Hobby drivers run small trucks over rocks, roots and stairs, at home and in club trials. They need a 1/18 scale radio-controlled rock crawler with four-wheel drive, sold ready to run without a body shell. It has to creep under control, keep its wheels on broken ground and hold still on a slope when the throttle is released. It works outdoors in dust and on damp ground, but not in water. Owners tune the suspension and mend the truck themselves, so pivots must be movable and worn parts replaceable with small hand tools.

This is a premium product: cost matters less than strength, finish and ease of repair. The maker is a small model-car firm that machines and moulds small parts. Each mould has to earn its place at this volume, and one person builds each truck at a bench with hand tools and a small press.

| Need | Target or limit |
|---|---|
| Yearly volume | 3,000 |
| Length over the tyres | at most 255 mm |
| Width over the tyres, wheels straight | at most 165 mm |
| Tyre diameter, club rule | at most 70 mm |
| Clearance under the middle of each axle | at least 27 mm |
| Clearance under the chassis at rest | at least 32 mm |
| Twist of each axle against the chassis | at least 18° each way |
| Steering angle of the front wheels | at least 35° each way |
| Top speed on the flat | at least 1 m/s |
| Slope to climb, and to hold on | 45° |
| Running time on one charge | at least 20 min |
| Drop onto the wheels without damage | 0.4 m |
| Mass with battery | at most 500 g |
| Supply | two-cell lithium pack, 7.4 V |
| Wheel mounting | 7 mm hex, standard at this scale |

# The design

**Height under the axle**

The hardest pair of limits is a 70 mm tyre with 27 mm under the axle. A bevel gear set that can drive a wheel needs a housing of about 9 mm radius. On a straight axle with the largest tyre allowed, 35 − 9 leaves 26 mm, which fails. So I put a gear pair at each wheel and raise the axle. With 14 and 21 teeth in module 0.5, the centres are 8.75 mm apart. On a 62 mm tyre the clearance is 31 + 8.75 − 9 = 30.75 mm. The pair also gives the last 1.5:1 of reduction, so the bevel gears and half shafts carry two thirds of the wheel torque.

I lock the two half shafts together on one spool. A differential would send the drive to whichever wheel is in the air. The price is tyre scrub in tight turns.

The wheelbase is 168 mm. The length limit would allow more, but the chassis would then ground sooner on a crest. The front drive shaft is already only 34 mm between its joints, so I don't go shorter either.

**Slow wheels from a fast motor**

I budget 415 g for the truck. Climbing 45° takes 0.415 × 9.81 × sin 45° = 2.9 N, or 0.09 Nm at the wheels. I buy a small brushless outrunner of 3450 rpm per volt, which turns at 25,500 rpm on 7.4 V.

Two spur stages, 15:44 and 12:30, would give 22:1 in all and 3.8 m/s, far too fast for creeping. Getting the whole reduction from two stages needs about 4.4:1 each. The output wheel would then have 53 teeth and a tip radius of 10.9 mm. Its shaft lies 14 mm above the skid's screws, so the teeth would dip below the skid's top face at 3.5 mm. I add a third stage of 12:32 instead. The gearbox gives 19.6:1, and with 2:1 in the axle and 1.5:1 at the wheel the total is 58.7:1. The wheels turn at 435 rpm unloaded, which is 1.4 m/s.

At 5 A the motor gives 14 mNm. Through 39.1:1 at 78% that is 0.42 Nm at the spool and 0.63 Nm at the wheels, seven times what the climb needs. At 8 A it is 0.68 and 1.0 Nm, and a single jammed wheel can take all of it. That case sizes the driveline. The half shafts' flatted ends leave a circle of only 2.5 mm, which sees 16 × 680 / (π × 2.5³) = 222 MPa in torsion, so the shafts are 42CrMo4. The stub axles see 1.0 Nm on 3 mm: 190 MPa, before their 1.55 mm pin hole is counted. That section must be worked out and the heat treatment set by it.

The bearings are tighter. I estimate 200 N on the pinion's 684 against a static rating of 225 N, 70 N on its MR63 against 74 N, and a little over 100 N on a portal's 683 against 112 N. These loads already assume the controller's 8 A limit, and estimates this close don't show that the bearings hold. The loads must be worked out, landings included, and larger bearings fitted or the limit lowered if need be.

**Letting the axles twist**

Each axle hangs on four links. The upper pair spreads from 5 mm off centre at the axle to 14.5 mm at the chassis, and so locates the axle sideways. A cross rod would do that too. But a 50 mm one would shift the axle 11.6² / (2 × 50) = 1.3 mm at the front's full 11.6 mm of droop, and the front tyre has little room beside its shock.

The shocks have 14.5 mm of stroke and stand at 54° in front. One shut and the other open gives 14.5 / sin 54° = 17.9 mm of difference across feet 48 mm apart, or about 20°. The rear shocks lie at 44° and give about 24°.

The front spring is 0.65 mm wire with 21 coils, about 0.067 N/mm. It is squeezed 10 mm at rest and so pushes 0.67 N. Stiff rod seals would swamp that, so I use two soft silicone rings with 12.5% squeeze. Their drag is still to be measured; if it rivals the spring, the squeeze must come down.

The chassis is two 1.5 mm aluminium plates, 35 mm apart. A moulded tub would need a large tool and would fix the pivots. Milled plates take rows of 2.1 mm holes at 2.7 mm pitch, which is the owner's tuning. Only 0.6 mm of metal is left between holes, so the loads go in through clamped screws.

**Steering**

The servo rides on the front axle. On the chassis, its link would steer the wheels each time the axle moved. It gives 0.39 Nm on a 14 mm horn, so 28 N, and the 16 mm knuckle arm makes that 0.45 Nm straight ahead. With about 60% of the weight in front, dragging the tyres round their kingpins, 20.5 mm inboard, takes about 2.4 N × 20.5 mm = 0.05 Nm. The rest is for wedged wheels.

The wheels steer 40°, and a rib on each knuckle meets the yoke at 41°. The half shaft's joint sits on the kingpin axis and swings a little further than that. The tyres' middles are 63 mm from the truck's centre line, so that a steered tyre clears its shock with the axle twisted.

The battery also sits on the front axle. Between the plates it would compete with the gearbox. Moving its 28 g from mid-wheelbase puts another 14 g on the front wheels, which helps on climbs but adds unsprung mass.

**Making the pieces**

Housings, knuckles and covers are glass-filled nylon, moulded with 0.5 to 1° of draft. I share pieces to save moulds: one axle cover serves both axles, one portal cover all four corners, and one slider both drive shafts. Bevel and portal gears are metal injection moulded, because 12,000 of each portal gear a year repay the tool and the drive slots come with the teeth. Gearbox wheels are hobbed and pressed up to shoulders on turned shafts. Link rods are 4 mm stainless, bent upward once, which lifts the lower ones clear of rocks, and tapped for studs. Motor, servo, receiver, battery, bearings and screws are bought.

**Wires**

The controller hangs under the roof on foam tape, and the receiver stands on a tray at the rear. Three phase wires run twisted over the gearbox to the motor. The servo lead passes along the gearbox, and the battery lead arches from the front axle with slack for its travel. The 2 mm pitch power plugs are rated for 2 A steady. I estimate 1.2 A on a 45° climb and 1.7 A when the tyres slip. A jam draws more, so the controller allows 8 A, cuts to 5 A after five seconds and stops after twenty seconds above 3 A. Anything from 2 to 3 A could still last, and a hot plug beside a lithium pack is a fire risk. The power plugs must be rated for 8 A steady, and these miss that. Still to be worked out are plugs that carry it, at the battery lead and at both ends of the board, and a controller case that holds them and fits between the plates and over the gearbox.

**Bench order and repair**

The gearbox is closed first and screwed to the skid with the upper halves of the drive shafts. Upper links and shock balls go on the loose side plates, where a socket still reaches the nuts. The plates then close on the skid, tray, spacers and roof. Each axle slides onto its drive shaft and takes its links and shocks. Steering, battery and wheels come last. For service a wheel needs one nut, the portal cover behind it three screws more, and an axle cover four; in front the steering rods come off first.

**Against the brief**

- Volume: the processes suit 3,000 a year; not costed. The front left wheel's own mould only turns the lean of its spokes, so the common wheel should replace it.
- Length: met, 230 mm. Width: met, 148 mm. Tyre: met, 62 mm.
- Clearance under the axles' middles: met, 30.75 mm. The portal boxes beside the wheels hang lower, at about 21 mm.
- Clearance under the chassis: met, 36 mm at the plates' lowest corner.
- Twist: met, about 20° in front and 24° behind.
- Steering: met, 40° each way. The horn needs 55° one way and 42° the other, so the radio's end points must be set.
- Speed: to be tested; 1.4 m/s is the unloaded figure.
- Slope: the torque is there. Grip is to be tested, and so is holding, because the only brake is the motor's. Shorted, the motor gives no torque at rest, and at the 443 g tallied below the slope asks 90 / 58.7 × 443 / 415 = 1.6 mNm of it, or 1.6 / 14 × 5 = 0.57 A. So the controller feeds it a holding current of 1 A while the throttle is released, which keeps the rotor from slipping and costs a little running time.
- Running time: 0.6 Ah / 1.2 A = 30 min of steady climbing, before the servo's share; to be tested.
- Drop: to be tested. The axle housing's root beside the cover is the place to watch.
- Mass: met on estimate. The budget is 415 g and a piece-by-piece tally gives 443 g; to be weighed.
- Supply and wheel hex: met, 7.4 V and 7 mm.
- Dust and damp: not shown. The gear cases need gaskets and the controller board a coating, then a test.
- Repair: pivots move and most parts unscrew, but gearbox wheels and joint pins are pressed and tyres glued. Ready-assembled spares must be offered to meet this.

These weak spots stay open. The bearings have almost no margin in a jam. The front tyre passes its shock spring by only about 1 mm at full lock and full twist. If joint play and tyre flex use that up, the lock must come down toward 35°. The rear drive shaft's upper joint bends about 35° at rest, so the drive pulses; if creeping suffers, the gearbox must tilt less. The motor has no position sensor, so smooth starts under load are to be proved, or a sensored motor fitted. The gear cases keep grease in by close joints without gaskets, so damp and grit will shorten their life. Shielded bearings would let both in along the shafts as well, so the bearings where shafts leave the cases are rubber-sealed, at the price of some drag. The gearbox's two faster shafts end inside it, and theirs stay shielded to run freely. The motor's shaft enters through the motor's own bearings, which have no such seals, so some dust and damp can still pass there.

**Open points**

Not yet in the model that follows:

- Power plugs for 8 A: they hold up its release.
- Gaskets for the gear cases and a coating for the controller board.
- The common wheel at the front left.

design.py (build123d, millimetres) builds the pieces and their assembly, and ends with product, the parts list, where each made piece names the folder of its shop programs. Its other words: bodies: what moves as one, the first standing still; joins: how the copies of a body hold; joints: a tree, each at 0 in the pose drawn; stops: copies that meet at the end of a range; loops: pins that close a linkage; couples: gears, screws, belts and cables; rolls: how it runs on the floor; springs: their two ends; cables: drawn only; order: each copy with the way it comes from, and how far; show: about six seconds of the product at work; along: threaded on before the wire is fixed; yearly: how many are made in a year; spec: the ratings, loads, sizes and flows of such a product; drives: what moves each axis. Part 1 of 3:

FILE: design.py
"""1/18 scale four-wheel-drive rock crawler: portal axles on four links each, brushless drive, servo steering."""
import functools
import math

from build123d import *


# ---------------------------------------------------------------- sizes
# x runs rearward, y to the truck's right, z up.
DRAFT = 1
WHEELBASE = 168
TYRE_R = 31
WHEEL_Y = 63  # middle of each tyre, which clears its shock at full lock with the axle fully twisted
STEER_STOP = 41  # the knuckles' stops, one degree past full lock

# Side plate, in its own plane, from the middle of the skid; a corner is (x, y, radius)
RAKE = 2.5  # the chassis stands nose down
SKID_AT = (-11, 42)
SKID_ANGLE = 10
PLATE_T = 1.5
PLATE_IN = 17.5  # inner face
PLATE_OUT = PLATE_IN + PLATE_T
PLATE_CHAMFER = 0.25
PLATE_EDGE = [(-52, 40, 1.7), (-51, 36, 3), (-35.5, 27, 12), (-29.5, 4, 1.5), (-13, -5.5, 3), (20.5, 0.5, 2.5),
              (25, 7.5, 3), (39.5, 7.5, 1.5), (51, 28, 2), (62, 30, 1.5), (58.5, 44.2, 1.8), (48, 40.5, 12),
              (34.5, 49, 40), (22, 54, 10), (-8, 48.2, 2), (-19, 38, 16), (-40.5, 41.5, 25)]
PLATE_WINDOW = [(-7.5, 43.7, 2), (-14.5, 36, 15), (-27.5, 29, 5), (-10, 2, 3), (12, 5.5, 2.5), (25.5, 29.5, 2),
                (42, 33, 4), (43.5, 40, 4.5), (33, 46.5, 30), (22, 49.5, 8)]
M2_CLEAR = 2.1
HOLE_PITCH = 2.7
NOSE, TAIL = (-49, 38.4), (57, 41.6)
ROOF_FRONT, ROOF_SPAN, ROOF_ANGLE = (-7.5, 45.9), 28.6, 11
SKID_SCREW, SKID_SPARE = 5.85, 10
UPPER_PIVOT = {"front": (-22, 7.4), "rear": (32.4, 14.5)}
SHOCK_PIVOT = {"front": (-32.4, 38), "rear": (45.8, 34)}
TAIL_ROWS_ANGLE = 12
SLOT_AT, SLOT_LENGTH, SLOT_ANGLE = (35, 25.5), 15.5, 12.5
SPACER_D, SPACER_THREAD = 4, 6
ROOF_R, ROOF_T = 2, 1.2
SKID_LOW, SKID_HIGH, SKID_HALF, SKID_PEG = -3.1, 3.5, 11.5, 0.9
TAPE_T = 1

# Ball joints and links
BALL_D, BALL_NECK, BALL_W, BALL_BORE = 4.6, 3, 6, 2.05
SEAT_D, SEAT_W, BALL_TILT = 4.7, 1.8, 25
EYE_R, EYE_W = 3.5, 2.8
END_LENGTH, END_D, END_THREAD = 10.5, 4.4, 5.5
LINK_D, LINK_BEND_R, LINK_THREAD = 4, 12, 5.8
STEER_ROD_D, STEER_ROD_THREAD, STEER_ROD_IN = 3, 5.5, 5  # the spare thread sets toe and centre
SKID_BALL_Y = 10.5
LINK_BENDS = {"Front lower link": (20, 2.8), "Front upper link": (20.5, 2.2),  # from the axle's ball: along, rise
              "Rear lower link": (26, 5.6), "Rear upper link": (28.5, 3.4)}

# Shock, down from its top eye
SHOCK_TOP_Y = 27
SHOCK_SHUT, SHOCK_OPEN = 42.8, 57.3  # eye to eye
SHOCK_THREAD, SHOCK_PITCH, RETAINER_THREAD = 9, 0.5, 6
SHOCK_BORE, SHOCK_ROD, SHOCK_PLAIN = 7, 2, 8.4
CAP_TOP, CAP_LIP, CAP_END, CAP_D, CAP_FLATS, CAP_FLAT_END = 4, 4.8, 9.6, 11, 10.2, 7.2
EYE_FLANGE, EYE_SPIGOT = 5.8, 6.7  # the spigot keeps the cap's seal on the body's rim
BODY_TOP, BODY_THREAD_END, BODY_FLOOR, BODY_SHOULDER, BODY_END = 6.45, 23.5, 25.2, 26.2, 30.6
SEAL_D, SEAL_DEPTH = 3.75, 2.4  # two silicone rings, soft (40 Shore A) so that the rod slides freely
RETAINER_END = 31.6
COLLAR_D, COLLAR_T, COLLAR_NOTCHES, NOTCH_D, NOTCH_R = 11.6, 2.4, 8, 2, 6.3
COLLAR_AT = {"front": 9.8, "rear": 19.6}
SPRING_OD, SPRING_WIRE = 11, 0.65  # the thinnest wire that coils to this size, 0.35 clear of the body's thread
SPRING_FREE, SPRING_COILS = {"front": 38, "rear": 28.5}, {"front": 21, "rear": 11}
SHOCK_END_TOP, SEAT_LOW, SEAT_TOP = SHOCK_SHUT - RETAINER_END, 6.5, 7.7  # up from the lower eye
ROD_LOW, CLIP_T, PISTON_T = 5, 0.4, 2
CLIP_AT = SHOCK_OPEN - BODY_FLOOR

# Bearings: bore, outside, width
MR63, MR106, R683, R684 = (3, 6, 2.5), (6, 10, 3), (3, 7, 3), (4, 9, 4)
RING_LAND = 0.6  # a seat's shoulder meets the outer ring only
SHAFT_D, SHOULDER_D, FLAT_AT = 2.99, 4, 1  # shafts in 3 mm bearings; their flat lies 1 from the axis
END_PLAY = 0.15  # at each end of what turns between two mouldings

# Gearbox: x across the truck, y up from the skid screws, z rearward along the shafts
FINE, COARSE, SHIFT = 0.3, 0.4, 0.3
Z_MOTOR, Z_SPUR, Z_PINION, Z_SECOND, Z_OUTPUT = 15, 44, 12, 30, 32
BACKLASH = 0.05
OUT_AT = (0, 14)
FIRST_AT = (0, 26.2)
MOTOR_ANGLE = 135
COVER_NOSE, MOTOR_FACE, COVER_SEAM, CASE_FRONT, SPUR_FLOOR, DRUM_BACK = -17.5, -12, -8.4, -5.5, -4.8, -3
GEAR_FLOOR, CASE_SEAM, GEAR_ROOF, CASE_BACK, BOSS_BACK = -1.2, 3.6, 12, 14.4, 16
CASE_WALL, CASE_HEAD = 1.25, 14.7
CASE_SCREWS = [(-12.6, 27.6), (6.2, 21.2), (-12.6, 8.2)]
COVER_SCREWS = [(-14.2, 38.4), (7.6, 32)]
FOOT_X, FOOT_HEAD, BOSS_R, PEG_D, PEG_Y = 5.8, -0.4, 2.1, 1.6, 5.8
FOOT_PILOT = 8.2
SIDE_BOSS, SIDE_FACE = (18.9, 9.9), -15.1
CASE_RIBS = [(-14.5, 23.2), (-14.5, 25), (-15.3, 27.6)]  # the crests of the ribs along the left shoulder
CASE_LEG = (-14.4, -11, 4.4, 8.2)
MOTOR_D, MOTOR_LENGTH, MOTOR_HOLES, MOTOR_SHAFT = 14.6, 19.5, 9, 2
MESH_ROOM = 0.05  # the motor stands off by this, so that its pinion runs free wherever its screws let it sit
MOTOR_CENTRES = FINE * (Z_MOTOR + Z_SPUR) / 2 + MESH_ROOM
MOTOR_PLATE_T, PINION_WAY, MOTOR_PLATE_NOTCH = 1.2, 5.4, 4.2
SPUR_FACE, SECOND_FACE, OUTPUT_FACE = (-7.9, -5.1), (-0.6, 3.4), (5, 10.6)
MOTOR_PINION_FACE = (-8.2, -5)  # pressed flush with the end of the motor's shaft
PRESS, MOTOR_KNURL, BORE_CHAMFER = 0.025, 0.04, 0.15
STOP_D, FIRST_WAY = 4.8, 6.3  # the collar that a wheel is pressed up to; the hole that the first shaft's pinion passes

# Cup joints and drive shafts, from the joint's centre
CUP_D, CUP_BORE, CUP_RIM, CUP_FLOOR, CUP_BACK, CUP_SCREW = 7.2, 5.3, 1.5, 2.9, 7.5, 5.1
KNOB_D, KNOB_FRONT, NECK_D, NECK_END, TAPER_END = 5.2, -2.1, 2.4, 4.5, 7
BARREL_D, BARREL_LENGTH, PIN_D, KNOB_SLOT, KNOB_SWING = 2.8, 4, 1.5, 1.7, 48
HALF_SHAFT_NECK, HALF_SHAFT_SWING = 2.8, 44  # a front half shaft's neck is stouter, and swings only a little past the steering stop
CROSS_PIN, PIN_TIGHT, PIN_FREE = 6.8, 1.48, 1.55  # a solid, hard pin: pressed into the cup, free in the barrel
SLEEVE_D, SLIDER_D, SLIDER_FLATS = 5.2, 3.2, 2.4
SLEEVES, SLIDER_LENGTH = {"front": 24, "rear": 39.5}, 24
SLIDE = 16  # the length of the slider's flats, and the depth of a sleeve's bore

# Axles: x toward the chassis, y along the tube, z up from it
BEVEL_M, Z_BEVEL, Z_RING = 0.5, 13, 26
PORTAL_M, Z_UPPER, Z_LOWER, PORTAL_SHIFT = 0.5, 14, 21, 0.2
PORTAL_DROP = PORTAL_M * (Z_UPPER + Z_LOWER) / 2
AXLE_Z = TYRE_R + PORTAL_DROP
TUBE_R, COVER_Y = 3.9, 10.5
PUMPKIN = [(9, 5.6), (6.9, 7.2), (6.5, 9), (5.4, COVER_Y - 0.1), (0, COVER_Y + 0.05)]
RING_SEAT = 5.5
# At peak torque the pinion's 684 carries 200 N and its MR63 70 N, and a portal's 683 104 N: their static ratings are 225, 74 and 112.
PINION_SEAT, NOSE_STEP, NOSE_END = 7.3, 12.3, 17.6
AXLE_JOINT = NOSE_END + 0.05 + CUP_BACK
AXLE_SCREWS = [(y, z) for y in (-8.3, 8.3) for z in (-7, 7)]
LUG_X, LUG_Y, LUG_T, TOWER_Z = 11, 19, 4, 10.8
FLARED_PUMPKIN = [*PUMPKIN[:3], (TUBE_R, LUG_Y), (0, LUG_Y)]  # the housing's half flares into each tube, to carry it past the cover
INNER_LUG, LUG_PILOT = (4.9, 10.9), 6.2  # the lower link's screw threads into this lug
POST_Y, POST_TOP = 14, 10.2
KINGPIN_Y, EAR_LOW, EAR_HIGH, YOKE_IN, YOKE_OUT, YOKE_HALF = 42.5, 4.2, 9.2, 9.45, 11.95, 3
EAR_TIP, STOP_HALF, STOP_RIB = 2.6, 6.5, (-7.9, -6.1)  # a rib across the knuckle's lower ear is the steering stop
BUSH_D, BUSH_HOLE, BUSH_LENGTH, BUSH_FLANGE = 3, 3.2, 2.9, 0.5
ARM_X, ARM_T = 16, 3
PORTAL_BACK, PORTAL_PART, PORTAL_FACE, PORTAL_PAD, PORTAL_ROOF, PORTAL_OUT = 47, 48.2, 51, 51.6, 56.5, 60.4
PORTAL_SCREWS = [(-6.9, -2), (6.9, -2), (0, -16.9)]
PORTAL_HEAD = 57.7
UPPER_W, LOWER_W, HUB_R_GEAR, HUB_H = 4, 3.5, 2.15, 0.3
SPOOL_WEB, SHAFT_IN = 0.5, 1  # where the spool's sockets end, and where a half shaft starts in them
HEX_START, HEX_END, WEB_END, STUB_END = 60.8, 66.5, 68.5, 72
DRIVE_PIN, PIN_SUNK = 5, 1.3  # its length, and the depth of its axis in the slot of a gear or hex
HEX_AF = 7  # 7 mm wheel hex, the standard of this scale

# Wheel and tyre, from their middle plane outward
FLANGE_R, BEAD_R, RIM_R, BEAD_Z, RIM_IN, RIM_OUT = 17.8, 16.7, 14.9, 9.2, -10.2, 10.6
SPOKES, SPOKE_W, SPOKE_LOW, SPOKE_HIGH, HUB_R, DUMMY_BOLTS = 5, 6.5, 6, 8.4, 5.4, 20
HUB_FACE, NUT_WELL = 9.4, 8.5  # the well takes a 5 mm socket to ISO 2725
LUGS, VENT_D = 32, 1.5
WHEEL_TURN = {"front": 120, "rear": 0}

# Servo, its mount and the battery
SERVO_TILT, SERVO_AT, SERVO_Y = 6.5, (-5.9, 19.6), -3  # the middle of the output at the ears' underside, on the axle
SERVO_L, SERVO_W, SERVO_DOWN, SERVO_UP, SERVO_EAR, SERVO_COLLAR, SERVO_TIP = 22.8, 12.2, 17.5, 6.5, 2.5, 11, 14
SERVO_HOLES, SERVO_PILOT = (-19.2, 8.6), 6
SPLINE_D, SPLINE_TEETH = 4.8, 21  # 21-tooth micro servo spline
HORN_R, HORN_LOW, HORN_HIGH = 14, 11.4, 15.6
STEER_TRAVEL = [-54.7, 42.1]  # the horn's angles at full lock, 40 degrees each way
TRAY_POSTS = [(7.2, 8.4, 2.5), (3, 21, -1.5)]
BATTERY, BATTERY_AT, BATTERY_SLOPE, BATTERY_YAW = (21, 56, 9.5), (5.6, 4, 14.2), 12, 9
TRAY_T, TRAY_HALF, STRAP_T, STRAP_Y = 1.6, 6.5, 0.8, (-8, 12)
LEAD_PLUG_AT, BALANCE_PLUG_AT = (-54, 0, 97.8), (-57.5, 6.5, 71.5)

# Controller and receiver
ESC, ESC_WALL, ESC_X = (19.6, 31, 12.4), 1.2, 18.7
BOARD, BOARD_Z = (15.5, 28, 1), 3.4
LEDGE, BOARD_PLAY, GUIDE_Y, HOLDER_Y = 0.8, 0.15, (10.5, 12.5), [(-9.5, -5.5), (5.2, 7.6)]  # ledges, side guides and the lid's ribs hold the board
ESC_SEAM, MOTOR_WINDOW, MODULE_Y = 5.8, 10.6, 7.5
CATCH_Y, CATCH_Z, CATCH_TIP, CATCH_T, CATCH_BARB = (-2.4, 0.6), 5.9, 4.6, 1.2, 0.5
LEAD_D = 0.8
SOCKET_H, SOCKET_DEPTH = 4.8, 7.6
MOTOR_SOCKET_X, BATTERY_SOCKET_X, SWITCH_X, LEAD_AT = 0, 4.3, -3.6, (6, 3)
RECEIVER = [(-6, 0, 0.6), (11.8, 0, 0.6), (11.8, 26, 1.2), (7, 26, 1.2), (2.4, 7, 0.5), (-6, 7, 0.6)]
RECEIVER_W, RECEIVER_PLUGS = 20, (-4.2, -1.2)

PILOT_2, PILOT_16, CLEAR_16 = 1.6, 1.3, 1.75  # holes for thread-forming screws


# ---------------------------------------------------------------- geometry
def polar(r, angle, about=(0, 0)):
    return about[0] + r * math.cos(math.radians(angle)), about[1] + r * math.sin(math.radians(angle))


def rounded_path(corners):
    """For each corner of a closed outline: where its arc starts, its middle, its end and its centre."""
    arcs = []
    for before, here, after in zip(corners[-1:] + corners[:-1], corners, corners[1:] + corners[:1]):
        p, radius = Vector(*here[:2]), here[2] if len(here) > 2 else 0
        a, b = (Vector(*before[:2]) - p).normalized(), (Vector(*after[:2]) - p).normalized()
        half, inward = math.acos(max(-1, min(1, a.dot(b)))) / 2, (a + b).normalized() if radius else a
        centre = p + inward * (radius / math.sin(half))
        arcs.append((p + a * (radius / math.tan(half)), centre - inward * radius, p + b * (radius / math.tan(half)), centre))
    return arcs


def outline(corners):
    """A face from corners (x, y) or (x, y, radius)."""
    arcs, edges = rounded_path(list(corners)), []
    for (start, middle, end, _), (following, *_) in zip(arcs, arcs[1:] + arcs[:1]):
        if (end - start).length > 1e-6:
            edges.append(Edge.make_three_point_arc(start, middle, end))
        edges.append(Edge.make_line(end, following))
    face = Face(Wire(edges))
    return face if face.normal_at().Z > 0 else -face


def disc(r, at=(0, 0)):
    return Face(Wire.make_circle(r, Plane.XY.shift_origin((*at, 0))))


def oblong(x0, x1, y0, y1, r=0):
    return outline([(x0, y0, r), (x1, y0, r), (x1, y1, r), (x0, y1, r)])


def belt(*circles):
    """The face inside a belt round circles (x, y, r), listed anticlockwise."""
    runs = []
    for (x0, y0, r0), (x1, y1, r1) in zip(circles, circles[1:] + circles[:1]):
        runs.append(math.degrees(math.atan2(y1 - y0, x1 - x0) - math.acos((r0 - r1) / math.hypot(x1 - x0, y1 - y0))))
    edges = []
    for k, (x, y, r) in enumerate(circles):
        a, b, (nx, ny, nr) = runs[k - 1], runs[k], circles[(k + 1) % len(circles)]
        edges.append(Edge.make_three_point_arc(*(polar(r, t, (x, y)) for t in (a, a + (b - a) % 360 / 2, b))))
        edges.append(Edge.make_line(polar(r, b, (x, y)), polar(nr, b, (nx, ny))))
    return Face(Wire(edges))


def both_sides(half):
    """Corners (r, z) with their mirror image in z = 0."""
    return [(r, -z, *rest) for r, z, *rest in half[::-1]] + half


def hexagon(flats):
    return outline([polar(flats / math.sqrt(3), 60 * k) for k in range(6)])


def star(outer, inner, points):
    return outline([polar(inner if k % 2 else outer, 180 * k / points) for k in range(2 * points)])


def prism(face, z0, z1, on=Plane.XY, mode=Mode.ADD, draft=0):
    """Extrudes a face from z0 to z1 of a plane; with draft it narrows on the way."""
    face = on.offset(z0) * face
    return extrude(face if z1 > z0 else -face, abs(z1 - z0), taper=draft, mode=mode)


def cut(face, z0, z1, on=Plane.XY, draft=0):
    return prism(face, z0, z1, on, Mode.SUBTRACT, draft)


def turned(profile, on=Plane.XY, mode=Mode.ADD, arc=360):
    """Revolves corners (r, z) or (r, z, radius) about a plane's z axis."""
    section = Plane(on.origin, on.x_dir, -on.y_dir) * outline(profile)
    return revolve(section, Axis(on.origin, on.z_dir), arc, mode=mode)


def boss(r, z0, z1, at=(0, 0), on=Plane.XY, mode=Mode.ADD):
    """A round boss, or a cored hole, that narrows from z0 to z1."""
    tip = r - abs(z1 - z0) * math.tan(math.radians(DRAFT))
    return turned([(0, z0), (r, z0), (tip, z1), (0, z1)], on.shift_origin(on.from_local_coords((*at, 0))), mode)


def drilled(d, z0, z1, at=(0, 0), on=Plane.XY):
    return cut(disc(d / 2, at), z0, z1, on)


def cored(d, z0, z1, at=(0, 0), on=Plane.XY):
    """A deep moulded hole that has its size at z1 and widens toward z0."""
    return cut(disc(d / 2 + abs(z1 - z0) * math.tan(math.radians(0.6)), at), z0, z1, on, 0.6)


def tapped(d, pitch, mouth, depth, way, at=(0, 0), on=Plane.XY):
    """A blind thread, drilled three pitches deeper."""
    core, end = (d - pitch) / 2, mouth + way * (depth + 3 * pitch)
    profile = [(0, mouth), (d / 2, mouth), (d / 2, mouth + way * depth), (core, mouth + way * depth), (core, end), (0, end + way * 0.6 * core)]
    return turned(profile, on.shift_origin(on.from_local_coords((*at, 0))), Mode.SUBTRACT)


def flank(module, teeth, shift, r):
    """Half the angle that an involute tooth of 20 degrees takes at radius r, in degrees."""
    pressure = math.radians(20)
    roll = math.acos(min(1, module * teeth / 2 * math.cos(pressure) / r))
    thick = math.pi / 2 + 2 * shift * math.tan(pressure) - BACKLASH / module
    return math.degrees(thick / teeth + math.tan(pressure) - pressure - math.tan(roll) + roll)


def tip_r(module, teeth, shift=0):
    return module * (teeth / 2 + 1 + shift)


def gear(module, teeth, shift=0):
    """The outline of a spur gear with a tooth on +x."""
    tip = tip_r(module, teeth, shift)
    root = tip - 2.25 * module
    start = max(root, module * teeth / 2 * math.cos(math.radians(20)))
    radii = [start, (start + tip) / 2, tip]
    edges = []
    for k in range(teeth):
        a, foot = 360 * k / teeth, flank(module, teeth, shift, start)
        rise, fall = ([polar(r, a + way * flank(module, teeth, shift, r)) for r in radii] for way in (-1, 1))
        edges += [Edge.make_three_point_arc(*rise), Edge.make_line(rise[-1], fall[-1]), Edge.make_three_point_arc(*fall[::-1])]
        if start > root:
            edges += [Edge.make_line(polar(root, a - foot), rise[0]), Edge.make_line(fall[0], polar(root, a + foot))]
        edges.append(Edge.make_line(polar(root, a + foot), polar(root, a + 360 / teeth - foot)))
    return Face(Wire(edges))


def bevel_gaps(teeth, mate, way, first):
    """The tooth gaps of a straight bevel gear whose apex is the origin and whose heel lies toward way * z."""
    cone, slant = math.atan2(teeth, mate), BEVEL_M * math.hypot(teeth, mate) / 2
    virtual = teeth / math.cos(cone)
    pitch = BEVEL_M * virtual / 2
    radii = [pitch + BEVEL_M * f for f in (-1.25, 0, 1.3)]
    side = [polar(r, 180 / virtual - flank(BEVEL_M, virtual, 0, r) + 0.15) for r in radii]
    side[0] = (side[0][0], min(side[0][1], 0.2))

    def section(f):
        one, other = ([Vector(slant * math.sin(cone) + (h - pitch) * math.cos(cone), s * w,
                              way * (slant * math.cos(cone) - (h - pitch) * math.sin(cone))) * f for h, w in side] for s in (1, -1))
        return Wire([Edge.make_three_point_arc(*one), Edge.make_line(one[-1], other[-1]),
                     Edge.make_three_point_arc(*other[::-1]), Edge.make_line(other[0], one[0])])

    gap = Solid.make_loft([section(0.55), section(1.2)], True)
    return [gap.rotate(Axis.Z, first + 360 * k / teeth) for k in range(teeth)]


def d_section(r, flat):
    """A round with one flat, on its -x side."""
    y = math.sqrt(r * r - flat * flat)
    return Face(Wire([Edge.make_three_point_arc((-flat, -y), (r, 0), (-flat, y)), Edge.make_line((-flat, y), (-flat, -y))]))


ALONG_X = Plane.YZ  # its x and y are y and z
ALONG_Y = Plane((0, 0, 0), (-1, 0, 0), (0, 1, 0))  # its x and y are -x and z
SIDE = Plane.XZ  # its x and y are x and z


# ---------------------------------------------------------------- chassis
def plate_holes():
    holes = [NOSE, TAIL, ROOF_FRONT, polar(ROOF_SPAN, ROOF_ANGLE, ROOF_FRONT)]
    holes += [polar(r * way, SKID_ANGLE) for r in (SKID_SCREW, SKID_SPARE) for way in (-1, 1)]
    clusters = [(UPPER_PIVOT["front"], 0, {row: (-2, -1, 0, 1) for row in (-1, 0, 1)}),
                (UPPER_PIVOT["rear"], 0, {0: (-1, 0, 1), -1: (-2, -1, 0, 1, 2), -2: (-1, 0, 1)}),
                (SHOCK_PIVOT["front"], 0, {0: (-2, -1, 0), -1: (-1.5, -0.5, 0.5)}),
                (SHOCK_PIVOT["rear"], TAIL_ROWS_ANGLE, {1: (0.5, 1.5, 2.5, 3.5), 0: (0, 1, 2, 3, 4), -1: (1.5, 2.5, 3.5)})]
    for pivot, angle, rows in clusters:
        holes += [polar(k * HOLE_PITCH, angle, polar(row * HOLE_PITCH, angle + 90, pivot)) for row, ks in rows.items() for k in ks]
    return holes


def make_side_plate():
    with BuildPart() as plate:
        prism(outline(PLATE_EDGE), 0, PLATE_T)
        cut(outline(PLATE_WINDOW), 0, PLATE_T)
        chamfer(plate.edges().group_by(Axis.Z)[0] + plate.edges().group_by(Axis.Z)[-1], PLATE_CHAMFER)
        with BuildSketch():
            with Locations(SLOT_AT):
                SlotOverall(SLOT_LENGTH, M2_CLEAR, rotation=SLOT_ANGLE)
            with Locations(*plate_holes()):
                Circle(M2_CLEAR / 2)
        extrude(amount=PLATE_T, mode=Mode.SUBTRACT)
    return plate.part


def make_cross_spacer():
    r = SPACER_D / 2
    with BuildPart() as spacer:
        turned([(0, -PLATE_IN), (r - 0.2, -PLATE_IN), (r, 0.2 - PLATE_IN), (r, PLATE_IN - 0.2), (r - 0.2, PLATE_IN), (0, PLATE_IN)])
        for way in (-1, 1):
            tapped(2, 0.4, way * PLATE_IN, SPACER_THREAD, -way)
    return spacer.part


def roof_section():
    with BuildSketch() as section:
        with Locations((0, 0), (ROOF_SPAN, 0)):
            Circle(ROOF_R)
        add(oblong(0, ROOF_SPAN, -ROOF_R, ROOF_T - ROOF_R))
        fillet(section.vertices().filter_by_position(Axis.Y, ROOF_T - ROOF_R - 0.1, ROOF_T - ROOF_R + 0.1), 0.8)
    return section.face()


def make_roof():
    with BuildPart() as roof:
        prism(roof_section(), -PLATE_IN, PLATE_IN)
        for x in (0, ROOF_SPAN):
            for way in (-1, 1):
                tapped(2, 0.4, way * PLATE_IN, SPACER_THREAD, -way, (x, 0))
    return roof.part


def make_skid():
    """x rearward along its sole, z up."""
    inner, outer, web = SKID_BALL_Y - BALL_W / 2 - 0.1, SKID_BALL_Y + BALL_W / 2 + 0.1, SKID_SCREW - EYE_R - 0.4
    quarter = [(SKID_HALF, inner, 0.8), (web, inner, 0.5), (web, outer, 0.5), (SKID_HALF, outer, 0.8), (SKID_HALF, PLATE_IN, 0.8)]
    half = [(x, -y, r) for x, y, r in quarter[::-1]] + quarter
    plan = outline(half + [(-x, -y, r) for x, y, r in half])
    with BuildPart() as skid:
        prism(plan, 0, SKID_HIGH, draft=0.6)
        prism(plan, 0, SKID_LOW, draft=0.6)
        cut(oblong(-3.6, 3.6, -2.8, 2.8, 0.8), SKID_HIGH, SKID_LOW + 2, draft=DRAFT)
        for way in (-1, 1):
            cut(oblong(*sorted((way * 8, way * 10.2)), -6.4, 6.4, 0.6), SKID_HIGH, SKID_LOW + 2, draft=DRAFT)
            cut(oblong(-1, 1, *sorted((way * 9, way * 16)), 0.6), SKID_HIGH, SKID_LOW + 2, draft=DRAFT)
            drilled(M2_CLEAR, SKID_LOW, SKID_HIGH, (0, way * FOOT_X))
            drilled(4.1, SKID_LOW, FOOT_HEAD, (0, way * FOOT_X))
            for x in (-SKID_SCREW, SKID_SCREW):
                drilled(M2_CLEAR, way * SKID_BALL_Y, way * PLATE_OUT, (x, 0), SIDE)
                drilled(PILOT_2, way * SKID_BALL_Y, way * 2.2, (x, 0), SIDE)
            root, tip = way * (PLATE_IN - 1), way * (PLATE_IN + SKID_PEG)
            for x in (-SKID_SPARE, SKID_SPARE):  # pegs locate it in the plates' outer holes
                turned([(0, root), (1, root), (1, tip - way * 0.3), (0.7, tip), (0, tip)], SIDE.shift_origin((x, 0, 0)))
    return skid.part


def make_receiver_tray():
    with BuildPart() as tray:
        prism(oblong(-7.5, 11.8, 0.05 - PLATE_IN, PLATE_IN - 0.05, 1), -1, 1)
        with BuildSketch(SIDE):  # tongues for the plates' slots
            SlotOverall(SLOT_LENGTH - 0.5, 2)
        extrude(amount=PLATE_IN + 0.8, both=True)
    return tray.part


# ---------------------------------------------------------------- ball joints, links and shocks
def make_pivot_ball():
    neck, r = BALL_NECK / 2, BALL_D / 2
    waist = math.sqrt(r * r - neck * neck)
    with BuildPart() as ball:
        with BuildSketch(SIDE):
            with BuildLine():
                ThreePointArc((neck, -waist), (r, 0), (neck, waist))
                Polyline((neck, waist), (neck, BALL_W / 2), (BALL_BORE / 2, BALL_W / 2), (BALL_BORE / 2, -BALL_W / 2), (neck, -BALL_W / 2), (neck, -waist))
            make_face()
        revolve(axis=Axis.Z)
    return ball.part


def ball_seat():
    """The spherical seat in an eye about z, with a lead-in on both sides."""
    r = SEAT_D / 2
    mouth = math.sqrt(r * r - SEAT_W ** 2 / 4)
    with BuildSketch(SIDE) as section:
        with BuildLine():
            ThreePointArc((mouth, -SEAT_W / 2), (r, 0), (mouth, SEAT_W / 2))
            Polyline((mouth, SEAT_W / 2), (mouth + 1, SEAT_W / 2 + 1.2), (0, SEAT_W / 2 + 1.2), (0, -SEAT_W / 2 - 1.2), (mouth + 1, -SEAT_W / 2 - 1.2), (mouth, -SEAT_W / 2))
        make_face()
    revolve(section.sketch, Axis.Z, mode=Mode.SUBTRACT)


def eye_ring():
    turned([(0, -EYE_W / 2), (EYE_R, -EYE_W / 2, 0.6), (EYE_R, EYE_W / 2, 0.6), (0, EYE_W / 2)])


def make_rod_end():
    with BuildPart() as end:
        eye_ring()
        turned([(0, 2.6), (1.3, 2.6), (END_D / 2, 5.2), (END_D / 2, END_LENGTH), (0, END_LENGTH)], ALONG_X)
        ball_seat()
        drilled(2.5, END_LENGTH, END_LENGTH - END_THREAD, on=ALONG_X)
        drilled(2.05, END_LENGTH, 3.8, on=ALONG_X)
    return end.part


def link_path(name):
    """A bent link in its plane, the axle's ball at the origin and the frame's on +x: its two ends and its knee."""
    knee, far = Vector(*LINK_BENDS[name]), Vector(link_span(name), 0)
    return knee.normalized() * END_LENGTH, knee, far + (knee - far).normalized() * END_LENGTH


def link_span(name):
    end, level, _ = name.lower().split()
    on_axle, on_frame = link_balls(end, level, 1)
    return (on_frame - on_axle).length


def bent_link(name):
    start, knee, end = link_path(name)
    planes = [Plane(tip, (0, 0, 1), knee - tip) for tip in (start, end)]
    with BuildPart() as link:
        with BuildLine() as path:
            FilletPolyline(start, knee, end, radius=LINK_BEND_R)
        with BuildSketch(planes[0]):
            Circle(LINK_D / 2)
        sweep(path=path.wire())
        for plane in planes:
            tapped(2.5, 0.45, 0, LINK_THREAD, 1, on=plane)
    return link.part


def make_front_lower_link():
    return bent_link("Front lower link")


def make_front_upper_link():
    return bent_link("Front upper link")


def make_rear_lower_link():
    return bent_link("Rear lower link")


def make_rear_upper_link():
    return bent_link("Rear upper link")


def steering_rod_profile(span):
    """Half of it, from the middle to the tip of an M2.5 thread."""
    r, tip = STEER_ROD_D / 2, span / 2 - END_LENGTH + STEER_ROD_IN
    neck = tip - STEER_ROD_THREAD - 1
    return [(r, 0), (r, neck), (0.95, neck), (0.95, neck + 1), (1.25, neck + 1), (1.25, tip - 0.3), (0.95, tip)]


def steering_rod(span):
    half = steering_rod_profile(span)[1:]
    with BuildPart() as rod:
        turned(both_sides([*half, (0, half[-1][1])]))
    return rod.part


def make_tie_rod():
    return steering_rod(2 * KINGPIN_Y)


def make_drag_link():
    return steering_rod((HORN_BALL - DRAG_BALL).length)


def make_shock_spacer():
    with BuildPart() as spacer:
        turned([(M2_CLEAR / 2, 0), (2, 0), (2, SHOCK_STAND - 0.5), (1.5, SHOCK_STAND), (M2_CLEAR / 2, SHOCK_STAND)])
    return spacer.part


def make_shock_eye():
    """Its ball turns about z; the shock hangs along +x."""
    with BuildPart() as eye:
        eye_ring()
        prism(oblong(0, CAP_TOP, -EYE_R + 0.02, EYE_R - 0.02), 0.1 - EYE_W / 2, EYE_W / 2 - 0.1)
        turned([(0, CAP_TOP - 0.3), (3.5, CAP_TOP - 0.3), (3.7, CAP_TOP), (3.7, CAP_LIP), (4.2, CAP_LIP), (4.2, EYE_FLANGE),
                (3.35, EYE_FLANGE), (3.3, EYE_SPIGOT), (0, EYE_SPIGOT)], ALONG_X)
        ball_seat()
    return eye.part


def make_shock_cap():
    """This and the other turned pieces of a shock have z running down it from the top eye."""
    r, thread, core = CAP_D / 2, SHOCK_THREAD / 2, (SHOCK_THREAD - SHOCK_PITCH) / 2
    with BuildPart() as cap:
        turned([(3.8, CAP_TOP), (r - 0.4, CAP_TOP), (r, CAP_TOP + 0.4), (r, CAP_END - 0.2), (r - 0.2, CAP_END), (thread, CAP_END),
                (thread, EYE_FLANGE), (core, EYE_FLANGE), (core, CAP_LIP), (3.8, CAP_LIP)])
        with BuildSketch(Plane.XY.offset(CAP_TOP)):  # spanner flats
            Circle(r + 1)
            RegularPolygon(CAP_FLATS / 2, 6, major_radius=False, mode=Mode.SUBTRACT)
        extrude(amount=CAP_FLAT_END - CAP_TOP, mode=Mode.SUBTRACT)
    return cap.part


def make_shock_body():
    """Filled with oil but for a tenth, which is room for the rod."""
    thread, plain, nose, seal = SHOCK_THREAD / 2, SHOCK_PLAIN / 2, RETAINER_THREAD / 2, BODY_END - SEAL_DEPTH
    with BuildPart() as body:
        turned([(SHOCK_BORE / 2, BODY_TOP), (thread - 0.3, BODY_TOP), (thread, BODY_TOP + 0.3), (thread, BODY_THREAD_END - 0.3), (plain, BODY_THREAD_END),
                (plain, BODY_SHOULDER), (nose - 0.35, BODY_SHOULDER), (nose - 0.35, BODY_SHOULDER + 1), (nose, BODY_SHOULDER + 1),
                (nose, BODY_END - 1.7), (nose - 0.35, BODY_END - 1.35), (nose - 0.35, BODY_END), (SEAL_D / 2, BODY_END), (SEAL_D / 2, seal),
                (1.03, seal), (1.03, BODY_FLOOR), (SHOCK_BORE / 2, BODY_FLOOR)])
    return body.part


def make_shock_collar():
    with BuildPart() as collar:
        turned([(SHOCK_THREAD / 2, 0), (COLLAR_D / 2 - 0.2, 0), (COLLAR_D / 2, 0.2), (COLLAR_D / 2, COLLAR_T), (SHOCK_THREAD / 2, COLLAR_T)])
        with PolarLocations(NOTCH_R, COLLAR_NOTCHES):
            Hole(NOTCH_D / 2)
    return collar.part


def make_seal_retainer():
    top, core = BODY_SHOULDER + 0.1, (RETAINER_THREAD - SHOCK_PITCH) / 2
    with BuildPart() as retainer:
        turned([(RETAINER_THREAD / 2, top), (SHOCK_PLAIN / 2, top), (SHOCK_PLAIN / 2, RETAINER_END - 0.6), (SHOCK_PLAIN / 2 - 0.6, RETAINER_END), (1.1, RETAINER_END),
                (1.1, BODY_END), (core, BODY_END), (core, BODY_END - 0.9), (RETAINER_THREAD / 2, BODY_END - 0.9)])
    return retainer.part


def make_shock_rod():
    """This and the pieces on it have z running up from the lower eye."""
    r, top = SHOCK_ROD / 2, CLIP_AT + 2 * CLIP_T + PISTON_T + 0.9
    grooves = [point for z in CLIP_GROOVES for point in ((r, z), (0.75, z), (0.75, z + CLIP_T + 0.05), (r, z + CLIP_T + 0.05))]
    with BuildPart() as rod:
        turned([(0, ROD_LOW), (r - 0.25, ROD_LOW), (r, ROD_LOW + 0.25), *grooves, (r, top - 0.15), (r - 0.15, top), (0, top)])
    return rod.part


def make_piston():
    with BuildPart() as piston:
        turned([(1.03, 0), (SHOCK_BORE / 2 - 0.1, 0, 0.2), (SHOCK_BORE / 2 - 0.1, PISTON_T, 0.2), (1.03, PISTON_T)])
        with PolarLocations(3.2, 2):  # oil ports
            Hole(0.6)
    return piston.part


def make_shock_end():
    with BuildPart() as end:
        eye_ring()
        turned([(0, 2.6), (1.3, 2.6), (2.7, 5.6), (2.7, SEAT_LOW), (2, SEAT_LOW), (2, SHOCK_END_TOP), (0, SHOCK_END_TOP)], ALONG_X)
        ball_seat()
        drilled(SHOCK_ROD, SHOCK_END_TOP, ROD_LOW - 0.3, on=ALONG_X)
        drilled(1.6, SHOCK_END_TOP, 3.7, on=ALONG_X)
    return end.part


def make_spring_seat():
    inside = SPRING_OD / 2 - SPRING_WIRE - 0.15
    with BuildPart() as seat:
        turned([(2.1, SEAT_LOW), (SPRING_OD / 2, SEAT_LOW, 0.4), (SPRING_OD / 2, SEAT_TOP), (inside, SEAT_TOP), (inside - 0.2, SEAT_TOP + 1.2), (2.1, SEAT_TOP + 1.2)])
    return seat.part


def spring_length(end):
    top, foot = shock_eyes(end, 1)
    return (top - foot).length - SEAT_TOP - COLLAR_AT[end] - COLLAR_T


def coil_spring(end):  # the room that the coils take
    with BuildPart() as spring:
        prism(disc(SPRING_OD / 2), 0, spring_length(end))
        drilled(SPRING_OD - 2 * SPRING_WIRE, 0, spring_length(end))
    return spring.part


def make_front_spring():
    return coil_spring("front")


def make_rear_spring():
    return coil_spring("rear")


# ---------------------------------------------------------------- gearbox
def bearing_pocket(mouth, way, at, blind=True, size=MR63):
    """A bearing's seat, with a lead-in, and a relief behind it so that its shoulder meets the outer ring only."""
    r, floor = size[1] / 2, mouth + way * size[2]
    back = floor + way * (0.25 if blind else 3)
    turned([(0, mouth), (r + 0.2, mouth), (r, mouth + way * 0.3), (r, floor), (r - RING_LAND, floor), (r - RING_LAND, back), (0, back)],
           Plane((*at, 0)), Mode.SUBTRACT)


def gear_chamber(wall):
    """Outlines of the main chamber, with a wall round it."""
    return [belt((*OUT_AT, 7.1 + wall), (*SECOND_AT, 6.7 + wall), (-9, 13, 3.7 + wall)), belt((*FIRST_AT, 3.6 + wall), (-8.8, 23.4, 3.8 + wall))]


def spur_chamber(wall):
    return [disc(7.15 + wall, FIRST_AT), disc(7.4 + wall, MOTOR_AT)]


def case_ribs(z0, z1):
    for x, y in CASE_RIBS:
        prism(oblong(x, -13.2, y - 0.45, y + 0.45, 0.3), z0, z1, draft=0.6)


def make_gearbox_case():
    with BuildPart() as case:
        for face in gear_chamber(CASE_WALL):
            prism(face, CASE_FRONT, CASE_SEAM, draft=DRAFT)
        for face in spur_chamber(CASE_WALL):
            prism(face, CASE_FRONT, COVER_SEAM, draft=DRAFT)
            prism(face, CASE_FRONT, DRUM_BACK, draft=DRAFT)
        for at in CASE_SCREWS:
            boss(BOSS_R + 0.1, CASE_FRONT, CASE_SEAM, at)
        case_ribs(CASE_FRONT, CASE_SEAM)
        for at in COVER_SCREWS:
            boss(BOSS_R, CASE_FRONT, COVER_SEAM, at)
            boss(BOSS_R, CASE_FRONT, DRUM_BACK, at)
        for face in gear_chamber(0):
            cut(face, CASE_SEAM, GEAR_FLOOR, draft=DRAFT)
        for x in (-FOOT_X, FOOT_X):
            prism(oblong(x - 2, x + 2, SKID_HIGH - 0.05, 9.5, 0.4), CASE_FRONT, CASE_SEAM, draft=0.5)
        for face in spur_chamber(0):
            cut(face, COVER_SEAM, SPUR_FLOOR, draft=DRAFT)
        bearing_pocket(GEAR_FLOOR, -1, SECOND_AT)
        bearing_pocket(GEAR_FLOOR, -1, OUT_AT, blind=False)
        drilled(FIRST_WAY, SPUR_FLOOR, GEAR_FLOOR, FIRST_AT)
        for at in CASE_SCREWS:
            drilled(PILOT_2, CASE_SEAM, -3.5, at)
        for at in COVER_SCREWS:
            drilled(M2_CLEAR, COVER_SEAM, DRUM_BACK, at)
        for x in (-FOOT_X, FOOT_X):
            drilled(PILOT_2, 3, FOOT_PILOT, (-x, 0), ALONG_Y)
            drilled(PEG_D + 0.1, CASE_SEAM, CASE_SEAM - 1.4, (x, PEG_Y))
    return case.part


def make_gearbox_back():
    wall = CASE_WALL - 0.05
    with BuildPart() as back:
        for face in gear_chamber(wall):
            prism(face, CASE_SEAM, CASE_BACK, draft=0.6)
        for at in (OUT_AT, FIRST_AT, SECOND_AT):
            boss(4.3, CASE_BACK, BOSS_BACK, at)
        for at in CASE_SCREWS:
            boss(BOSS_R + 0.1, CASE_SEAM, CASE_HEAD, at)
        for x in (-FOOT_X, FOOT_X):
            prism(oblong(x - 1.8, x + 1.8, SKID_HIGH, 9.5, 0.9), CASE_SEAM, CASE_SEAM + 3.4, draft=DRAFT)
            boss(PEG_D / 2, CASE_SEAM, CASE_SEAM - 1.2, (x, PEG_Y))  # locates it on the case
        case_ribs(CASE_SEAM, CASE_BACK - 0.4)
        prism(oblong(*CASE_LEG, 1.5), CASE_SEAM, CASE_SEAM + 3.4, draft=DRAFT)
        prism(disc(1.7, SIDE_BOSS), -13, SIDE_FACE, ALONG_X)
        for face in gear_chamber(0):
            cut(face, CASE_SEAM, GEAR_ROOF, draft=0.6)
        for at in (OUT_AT, FIRST_AT, SECOND_AT):
            bearing_pocket(GEAR_ROOF, 1, at, blind=at != OUT_AT)
        for at in CASE_SCREWS:
            cored(M2_CLEAR, CASE_HEAD, CASE_SEAM, at)
        drilled(1.2, SIDE_FACE, -13.7, SIDE_BOSS, ALONG_X)
    return back.part


def motor_plate_outline(play=0):
    """About the motor's axis; its notch, on -x, clears the first shaft's bearing and clocks it."""
    return (disc(MOTOR_D / 2 + play) - disc(MOTOR_PLATE_NOTCH - play, (-MOTOR_CENTRES, 0))).face()


def make_motor_plate():  # the motor's flat seat
    with BuildPart() as plate:
        prism(motor_plate_outline(), 0, MOTOR_PLATE_T)
        Hole(PINION_WAY / 2)
        with GridLocations(0, MOTOR_HOLES, 1, 2):
            Hole(CLEAR_16 / 2)
    return plate.part


def make_motor_mount():
    with BuildPart() as mount:
        for face in spur_chamber(CASE_WALL - 0.05):
            prism(face, COVER_SEAM, MOTOR_FACE - 0.4, draft=DRAFT)
        boss(8.7, COVER_SEAM, COVER_NOSE, MOTOR_AT)
        for at in COVER_SCREWS:
            boss(BOSS_R, COVER_SEAM, -14.5, at)
        boss(MOTOR_D / 2 + 0.4, COVER_NOSE, MOTOR_FACE, MOTOR_AT, mode=Mode.SUBTRACT)
        cut(oblong(MOTOR_AT[0] + 3.5, MOTOR_AT[0] + 10, MOTOR_AT[1] + 0.5, MOTOR_AT[1] + 6), COVER_NOSE, MOTOR_FACE - 0.4, draft=DRAFT)  # the leads' way out
        cut(Pos(MOTOR_AT) * Rot(0, 0, MOTOR_ANGLE) * motor_plate_outline(0.15), MOTOR_FACE, MOTOR_FACE + MOTOR_PLATE_T, draft=DRAFT)
        drilled(PINION_WAY, MOTOR_FACE, COVER_SEAM, MOTOR_AT)
        for at in MOTOR_SCREWS:
            drilled(CLEAR_16, MOTOR_FACE, COVER_SEAM, at)
        bearing_pocket(COVER_SEAM, -1, FIRST_AT)
        for at in COVER_SCREWS:
            drilled(PILOT_2, COVER_SEAM, -13.6, at)
    return mount.part


def pressed_wheel(module, teeth, shift, face, bore):
    """Its top face, where the bore has its lead-in, goes onto the shaft first."""
    width, r = face[1] - face[0], bore / 2
    with BuildPart() as wheel:
        prism(gear(module, teeth, shift), 0, width)
        turned([(0, 0), (r, 0), (r, width - BORE_CHAMFER), (r + BORE_CHAMFER, width), (0, width)], mode=Mode.SUBTRACT)
    return wheel.part


def make_motor_pinion():
    return pressed_wheel(FINE, Z_MOTOR, 0, MOTOR_PINION_FACE, MOTOR_SHAFT)


def make_spur_wheel():
    return pressed_wheel(FINE, Z_SPUR, 0, SPUR_FACE, SHOULDER_D)


def make_second_wheel():
    return pressed_wheel(COARSE, Z_SECOND, -SHIFT, SECOND_FACE, SHOULDER_D)


def make_output_wheel():
    return pressed_wheel(COARSE, Z_OUTPUT, -SHIFT, OUTPUT_FACE, SHOULDER_D)


SEAT_R, PLAIN_R, STOP_R, BLANK_R = (SHOULDER_D + PRESS) / 2, SHOULDER_D / 2, STOP_D / 2, tip_r(COARSE, Z_PINION, SHIFT)
LEAD_R = SEAT_R - 0.15
FIRST_TEETH, SECOND_TEETH = (-0.8, 3.8), (SECOND_FACE[1], 11)
REAR_SHOULDER, OUTPUT_FLAT = GEAR_ROOF - END_PLAY, 4


def journals(front, back, middle):
    """A gear shaft's corners from its front end: a journal, what lies between the bearings, a journal."""
    r = SHAFT_D / 2
    return [(r - 0.2, front), (r, front + 0.2), (r, middle[0][1]), *middle, (r, middle[-1][1]), (r, back - 0.2), (r - 0.2, back)]


def wheel_seat(start, stop):
    """A lead-in, and the seat as far as the shoulder that the wheel is pressed up to."""
    return [(LEAD_R, start), (SEAT_R, start + math.copysign(0.2, stop - start)), (SEAT_R, stop)]


def pinion_blank(teeth):
    return [(BLANK_R, teeth[0]), (BLANK_R, teeth[1]), (PLAIN_R, teeth[1]), (PLAIN_R, REAR_SHOULDER)]


FIRST_SHAFT = journals(COVER_SEAM - 2.4, GEAR_ROOF + 2.4, [
    *wheel_seat(COVER_SEAM + END_PLAY, SPUR_FACE[1]), (STOP_R, SPUR_FACE[1]), (STOP_R, SPUR_FACE[1] + 0.4), (PLAIN_R, SPUR_FACE[1] + 1.3),
    (PLAIN_R, FIRST_TEETH[0]), *pinion_blank(FIRST_TEETH)]), FIRST_TEETH
SECOND_SHAFT = journals(GEAR_FLOOR - 2.4, GEAR_ROOF + 2.4, [*wheel_seat(GEAR_FLOOR + END_PLAY, SECOND_FACE[1]), *pinion_blank(SECOND_TEETH)]), SECOND_TEETH

OUTPUT_SHAFT = journals(CASE_FRONT - 4.6, BOSS_BACK + 4.6, [
    (PLAIN_R, GEAR_FLOOR + END_PLAY), (PLAIN_R, OUTPUT_FACE[0] - 1), (STOP_R, OUTPUT_FACE[0] - 1), (STOP_R, OUTPUT_FACE[0]), *wheel_seat(REAR_SHOULDER, OUTPUT_FACE[0])[::-1]]), None


def gear_shaft(profile, teeth):
    front, back = profile[0][1], profile[-1][1]
    with BuildPart() as shaft:
        turned([(0, front), *profile, (0, back)])
        if teeth:
            cut(disc(4) - gear(COARSE, Z_PINION, SHIFT), *teeth)
        else:
            cut(oblong(FLAT_AT, 2, -2, 2), front, front + OUTPUT_FLAT)
            cut(oblong(FLAT_AT, 2, -2, 2), back, back - OUTPUT_FLAT)
    return shaft.part


def make_first_shaft():
    return gear_shaft(*FIRST_SHAFT)


def make_second_shaft():
    return gear_shaft(*SECOND_SHAFT)


def make_output_shaft():
    return gear_shaft(*OUTPUT_SHAFT)


# ---------------------------------------------------------------- cup joints: z runs from the joint's centre into the piece
CUP_MOUTH = [(CUP_BORE / 2, CUP_FLOOR), (CUP_BORE / 2, -0.6), (CUP_D / 2 - 0.25, -CUP_RIM), (CUP_D / 2, -CUP_RIM)]
KNOB_NOSE = (math.sqrt(KNOB_D ** 2 / 4 - KNOB_FRONT ** 2), KNOB_FRONT)


def make_drive_cup():
    with BuildPart() as cup:
        turned([(1.5, CUP_FLOOR), *CUP_MOUTH, (CUP_D / 2, CUP_BACK - 0.8), (CUP_D / 2 - 0.4, CUP_BACK - 0.4), (2, CUP_BACK - 0.4), (2, CUP_BACK), (1.5, CUP_BACK)])
        drilled(PIN_TIGHT, -CUP_D, CUP_D, on=SIDE)
        drilled(2, 0, CUP_D, (0, CUP_SCREW), ALONG_X)
    return cup.part


UPPER_END = PORTAL_ROOF + R683[2] - 0.1
PORTAL_CUP = [(CUP_D / 2, 3.7), (CUP_D / 2 - 0.4, 4.1), (2, 4.1), (2, PORTAL_PAD - R683[2] - 0.05 - KINGPIN_Y), (SHAFT_D / 2, PORTAL_PAD - R683[2] - 0.05 - KINGPIN_Y),
              (SHAFT_D / 2, UPPER_END - 0.2 - KINGPIN_Y), (SHAFT_D / 2 - 0.2, UPPER_END - KINGPIN_Y)]


def make_portal_cup():
    end = PORTAL_CUP[-1][1]
    with BuildPart() as cup:
        turned([(0, CUP_FLOOR), *CUP_MOUTH, *PORTAL_CUP, (0, end)])
        drilled(PIN_TIGHT, -CUP_D, CUP_D, on=SIDE)
        cut(oblong(FLAT_AT, 2, -2, 2), PORTAL_PAD - KINGPIN_Y, end)
    return cup.part


def make_joint_barrel():
    r, h = BARREL_D / 2 - 0.05, BARREL_LENGTH / 2
    with BuildPart() as barrel:
        turned([(0, -h), (r - 0.15, -h), (r, 0.15 - h), (r, h - 0.15), (r - 0.15, h), (0, h)])
        drilled(PIN_FREE, -h, h, on=SIDE)
    return barrel.part


def knob_slot(swing):
    """Corners (y, z) of the slot in which the cross pin swings."""
    apex = KNOB_SLOT / 2 / math.cos(math.radians(swing))
    wing = apex + 3 * math.tan(math.radians(swing))
    return [(-3, -3), (3, -3), (3, wing), (0, apex), (-3, wing)]


def knob_back(swing):
    """The corner (r, z) where the ball runs into the cone behind it."""
    return polar(KNOB_D / 2, swing)


def knob_shank(diameter, length, neck, swing):
    r, z = knob_back(swing)
    root = z + (r - neck / 2) / math.tan(math.radians(swing))
    return [(neck / 2, root), (neck / 2, NECK_END), (diameter / 2, TAPER_END), (diameter / 2, length - 0.3), (diameter / 2 - 0.3, length)]


def knob_shaft(diameter, length, neck=NECK_D, swing=KNOB_SWING):
    """A shaft that ends in a slotted ball, bored across for the barrel."""
    r = KNOB_D / 2
    with BuildSketch(SIDE) as section:
        with BuildLine():
            ThreePointArc(KNOB_NOSE, (r, 0), knob_back(swing))
            Polyline(knob_back(swing), *knob_shank(diameter, length, neck, swing), (0, length), (0, KNOB_FRONT), KNOB_NOSE)
        make_face()
    revolve(section.sketch, Axis.Z)
    cut(outline(knob_slot(swing)), -KNOB_SLOT / 2, KNOB_SLOT / 2, ALONG_X)
    drilled(BARREL_D, -r - 1, r + 1, on=ALONG_X)


def sleeve_section(play):
    return (disc(SLIDER_D / 2 + play) & oblong(-SLIDER_FLATS / 2 - play, SLIDER_FLATS / 2 + play, -3, 3)).face()


def shaft_sleeve(length):
    with BuildPart() as sleeve:
        knob_shaft(SLEEVE_D, length)
        cut(sleeve_section(0.05), length, length - SLIDE)
        cut(sleeve_section(0.4), length, length - 0.8, draft=30)  # lead-in for the slider
    return sleeve.part


def make_front_sleeve():
    return shaft_sleeve(SLEEVES["front"])


def make_rear_sleeve():
    return shaft_sleeve(SLEEVES["rear"])


def make_shaft_slider():
    """The same in both drive shafts."""
    with BuildPart() as slider:
        knob_shaft(SLIDER_D, SLIDER_LENGTH)
        cut(oblong(SLIDER_FLATS / 2, 2, -2, 2), SLIDER_LENGTH, SLIDER_LENGTH - SLIDE)
        cut(oblong(-2, -SLIDER_FLATS / 2, -2, 2), SLIDER_LENGTH, SLIDER_LENGTH - SLIDE)
    return slider.part


# ---------------------------------------------------------------- axles, all
SPOOL_FLAT = 9
FRONT_SHAFT, REAR_SHAFT = KINGPIN_Y - SHAFT_IN, UPPER_END - SHAFT_IN


def make_front_half_shaft():
    with BuildPart() as shaft:
        knob_shaft(SHAFT_D, FRONT_SHAFT, HALF_SHAFT_NECK, HALF_SHAFT_SWING)
        cut(oblong(FLAT_AT, 2, -2, 2), FRONT_SHAFT, FRONT_SHAFT - SPOOL_FLAT)
    return shaft.part


def make_rear_half_shaft():
    r = SHAFT_D / 2
    with BuildPart() as shaft:
        turned([(0, 0), (r - 0.2, 0), (r, 0.2), (r, REAR_SHAFT - 0.2), (r - 0.2, REAR_SHAFT), (0, REAR_SHAFT)])
        cut(oblong(FLAT_AT, 2, -2, 2), 0, SPOOL_FLAT)
        cut(oblong(FLAT_AT, 2, -2, 2), PORTAL_PAD - SHAFT_IN, REAR_SHAFT)
    return shaft.part


PINION_HEEL, RING_BACK = 6.9, -4.9
PINION_JOURNAL = (R684[0] - 0.01, PINION_SEAT - 0.03, PINION_SEAT + R684[2] + 0.2)  # diameter, from, to


def make_bevel_pinion():
    r, end = SHAFT_D / 2, NOSE_END + 4.4
    journal, shoulder, step = PINION_JOURNAL
    with BuildPart() as pinion:
        turned([(0, 4.45), (2.55, 4.45), (3.65, 6.25), (3.65, PINION_HEEL), (2.6, PINION_HEEL), (2.6, shoulder), (journal / 2, shoulder), (journal / 2, step),
                (r, step + 1), (r, end - 0.2), (r - 0.2, end), (0, end)])
        for gap in bevel_gaps(Z_BEVEL, Z_RING, 1, 180 / Z_BEVEL):
            add(gap, mode=Mode.SUBTRACT)
        cut(oblong(-2, 2, FLAT_AT, 2), NOSE_END + 0.4, end)
    return pinion.part


def make_ring_gear():
    """The ring gear and its spool, which locks the two half shafts together."""
    journal, end, shoulder = MR106[0] / 2 - 0.005, RING_SEAT + MR106[2], RING_SEAT - 0.05
    with BuildPart() as ring:
        turned([(0, RING_BACK), (6.75, RING_BACK), (6.7, -2.85), (4.6, -1.95), (4.2, -2.75), (0, -2.75)])
        for gap in bevel_gaps(Z_RING, Z_BEVEL, -1, 0):
            add(gap, mode=Mode.SUBTRACT)
        turned([(0, -end), (journal - 0.2, -end), (journal, 0.2 - end), (journal, -shoulder), (3.6, -shoulder), (3.6, -2.75), (3.5, shoulder),
                (journal, shoulder), (journal, end - 0.2), (journal - 0.2, end), (0, end)])
        for way in (-1, 1):
            cut(Rot(0, 0, 90) * d_section(1.55, FLAT_AT + 0.05), way * end, way * SPOOL_WEB)
    return ring.part


def pumpkin_room():
    seat = RING_SEAT + MR106[2] + 0.05
    half = [(7.5, 4.2), (7.1, 5.2), (5.3, RING_SEAT - 0.1), (MR106[1] / 2, RING_SEAT + 0.2), (MR106[1] / 2, seat), (4.3, seat + 0.03), (4.1, seat + 0.5), (0, seat + 0.7)]
    turned(both_sides(half), ALONG_Y, Mode.SUBTRACT)


@functools.cache
def link_lug(z, low, high, heel, thick=LUG_T, top=(2.6, 2.4)):
    """A drafted lug with a round end about (LUG_X, z), reaching back to the tube between two heights."""
    half = thick / 2 + LUG_X * math.tan(math.radians(0.6))
    with BuildPart() as lug:
        prism(oblong(-half, half, -20, 20), 0, LUG_X + 4, ALONG_X, draft=0.6)
        prism(outline([(0, low), (LUG_X + 2.5, *heel), (LUG_X + 2.5, z + top[0], top[1]), (0, high)]), -thick, thick, SIDE, Mode.INTERSECT)
    return lug.part


def axle_beam(reach):
    """What both housings share: tubes, half a pumpkin, the pinion's nose and the link lugs."""
    lower, tower = link_lug(0, -3.2, 3.2, (-2.6, 2.4)), link_lug(TOWER_Z, 0, TOWER_Z + 2.8, (0.4,))
    inner = link_lug(0, -2.7, 2.7, (-2.1, 1.9), INNER_LUG[1] - INNER_LUG[0], (2.1, 1.9))
    turned([(0, -reach), (TUBE_R, -reach), (TUBE_R, reach), (0, reach)], ALONG_Y)
    turned(both_sides(FLARED_PUMPKIN), Plane((0, 0, 0), (0, 0, 1), (0, 1, 0)), arc=180)
    turned([(0, 0), (6.2, 0), (6, NOSE_STEP), (4.5, NOSE_STEP + 1.5), (4.4, NOSE_END), (0, NOSE_END)], ALONG_X)
    add(tower)
    for side in (-1, 1):
        add(Pos(0, side * LUG_Y, 0) * lower)
        add(Pos(0, side * sum(INNER_LUG) / 2, 0) * inner)
    for at in AXLE_SCREWS:
        boss(1.9, 0, 5.5, at, ALONG_X)
    cut(oblong(-COVER_Y - 0.1, COVER_Y + 0.1, -12, 12), 0, -5, ALONG_X)
    pumpkin_room()
    big, small, near, far = R684[1] / 2, MR63[1] / 2, PINION_SEAT + R684[2], NOSE_END - MR63[2]
    turned([(0, 0), (big + 0.35, 0), (big + 0.2, PINION_SEAT - 0.3), (big, PINION_SEAT), (big, near), (big - RING_LAND, near), (big - RING_LAND, near + 0.4),
            (small - RING_LAND, NOSE_STEP + 1), (small - RING_LAND, far), (small, far), (small, NOSE_END - 0.3), (small + 0.2, NOSE_END), (0, NOSE_END)], ALONG_X, Mode.SUBTRACT)
    for at in AXLE_SCREWS:
        drilled(PILOT_16, 0, 4.7, at, ALONG_X)
    drilled(M2_CLEAR, -3, 3, (LUG_X, TOWER_Z), SIDE)
    for side in (-1, 1):
        drilled(M2_CLEAR, side * (LUG_Y - 3), side * (LUG_Y + 3), (LUG_X, 0), SIDE)
        drilled(PILOT_2, side * LUG_PILOT, side * (INNER_LUG[1] + 1), (LUG_X, 0), SIDE)


def tube_bore(mouth):
    turned([(0, -mouth), (2.4, -mouth), (1.9, -COVER_Y + 2), (1.9, COVER_Y - 2), (2.4, mouth), (0, mouth)], ALONG_Y, Mode.SUBTRACT)


YOKE_BACK = (KINGPIN_Y - 9.5, KINGPIN_Y - 5.5)
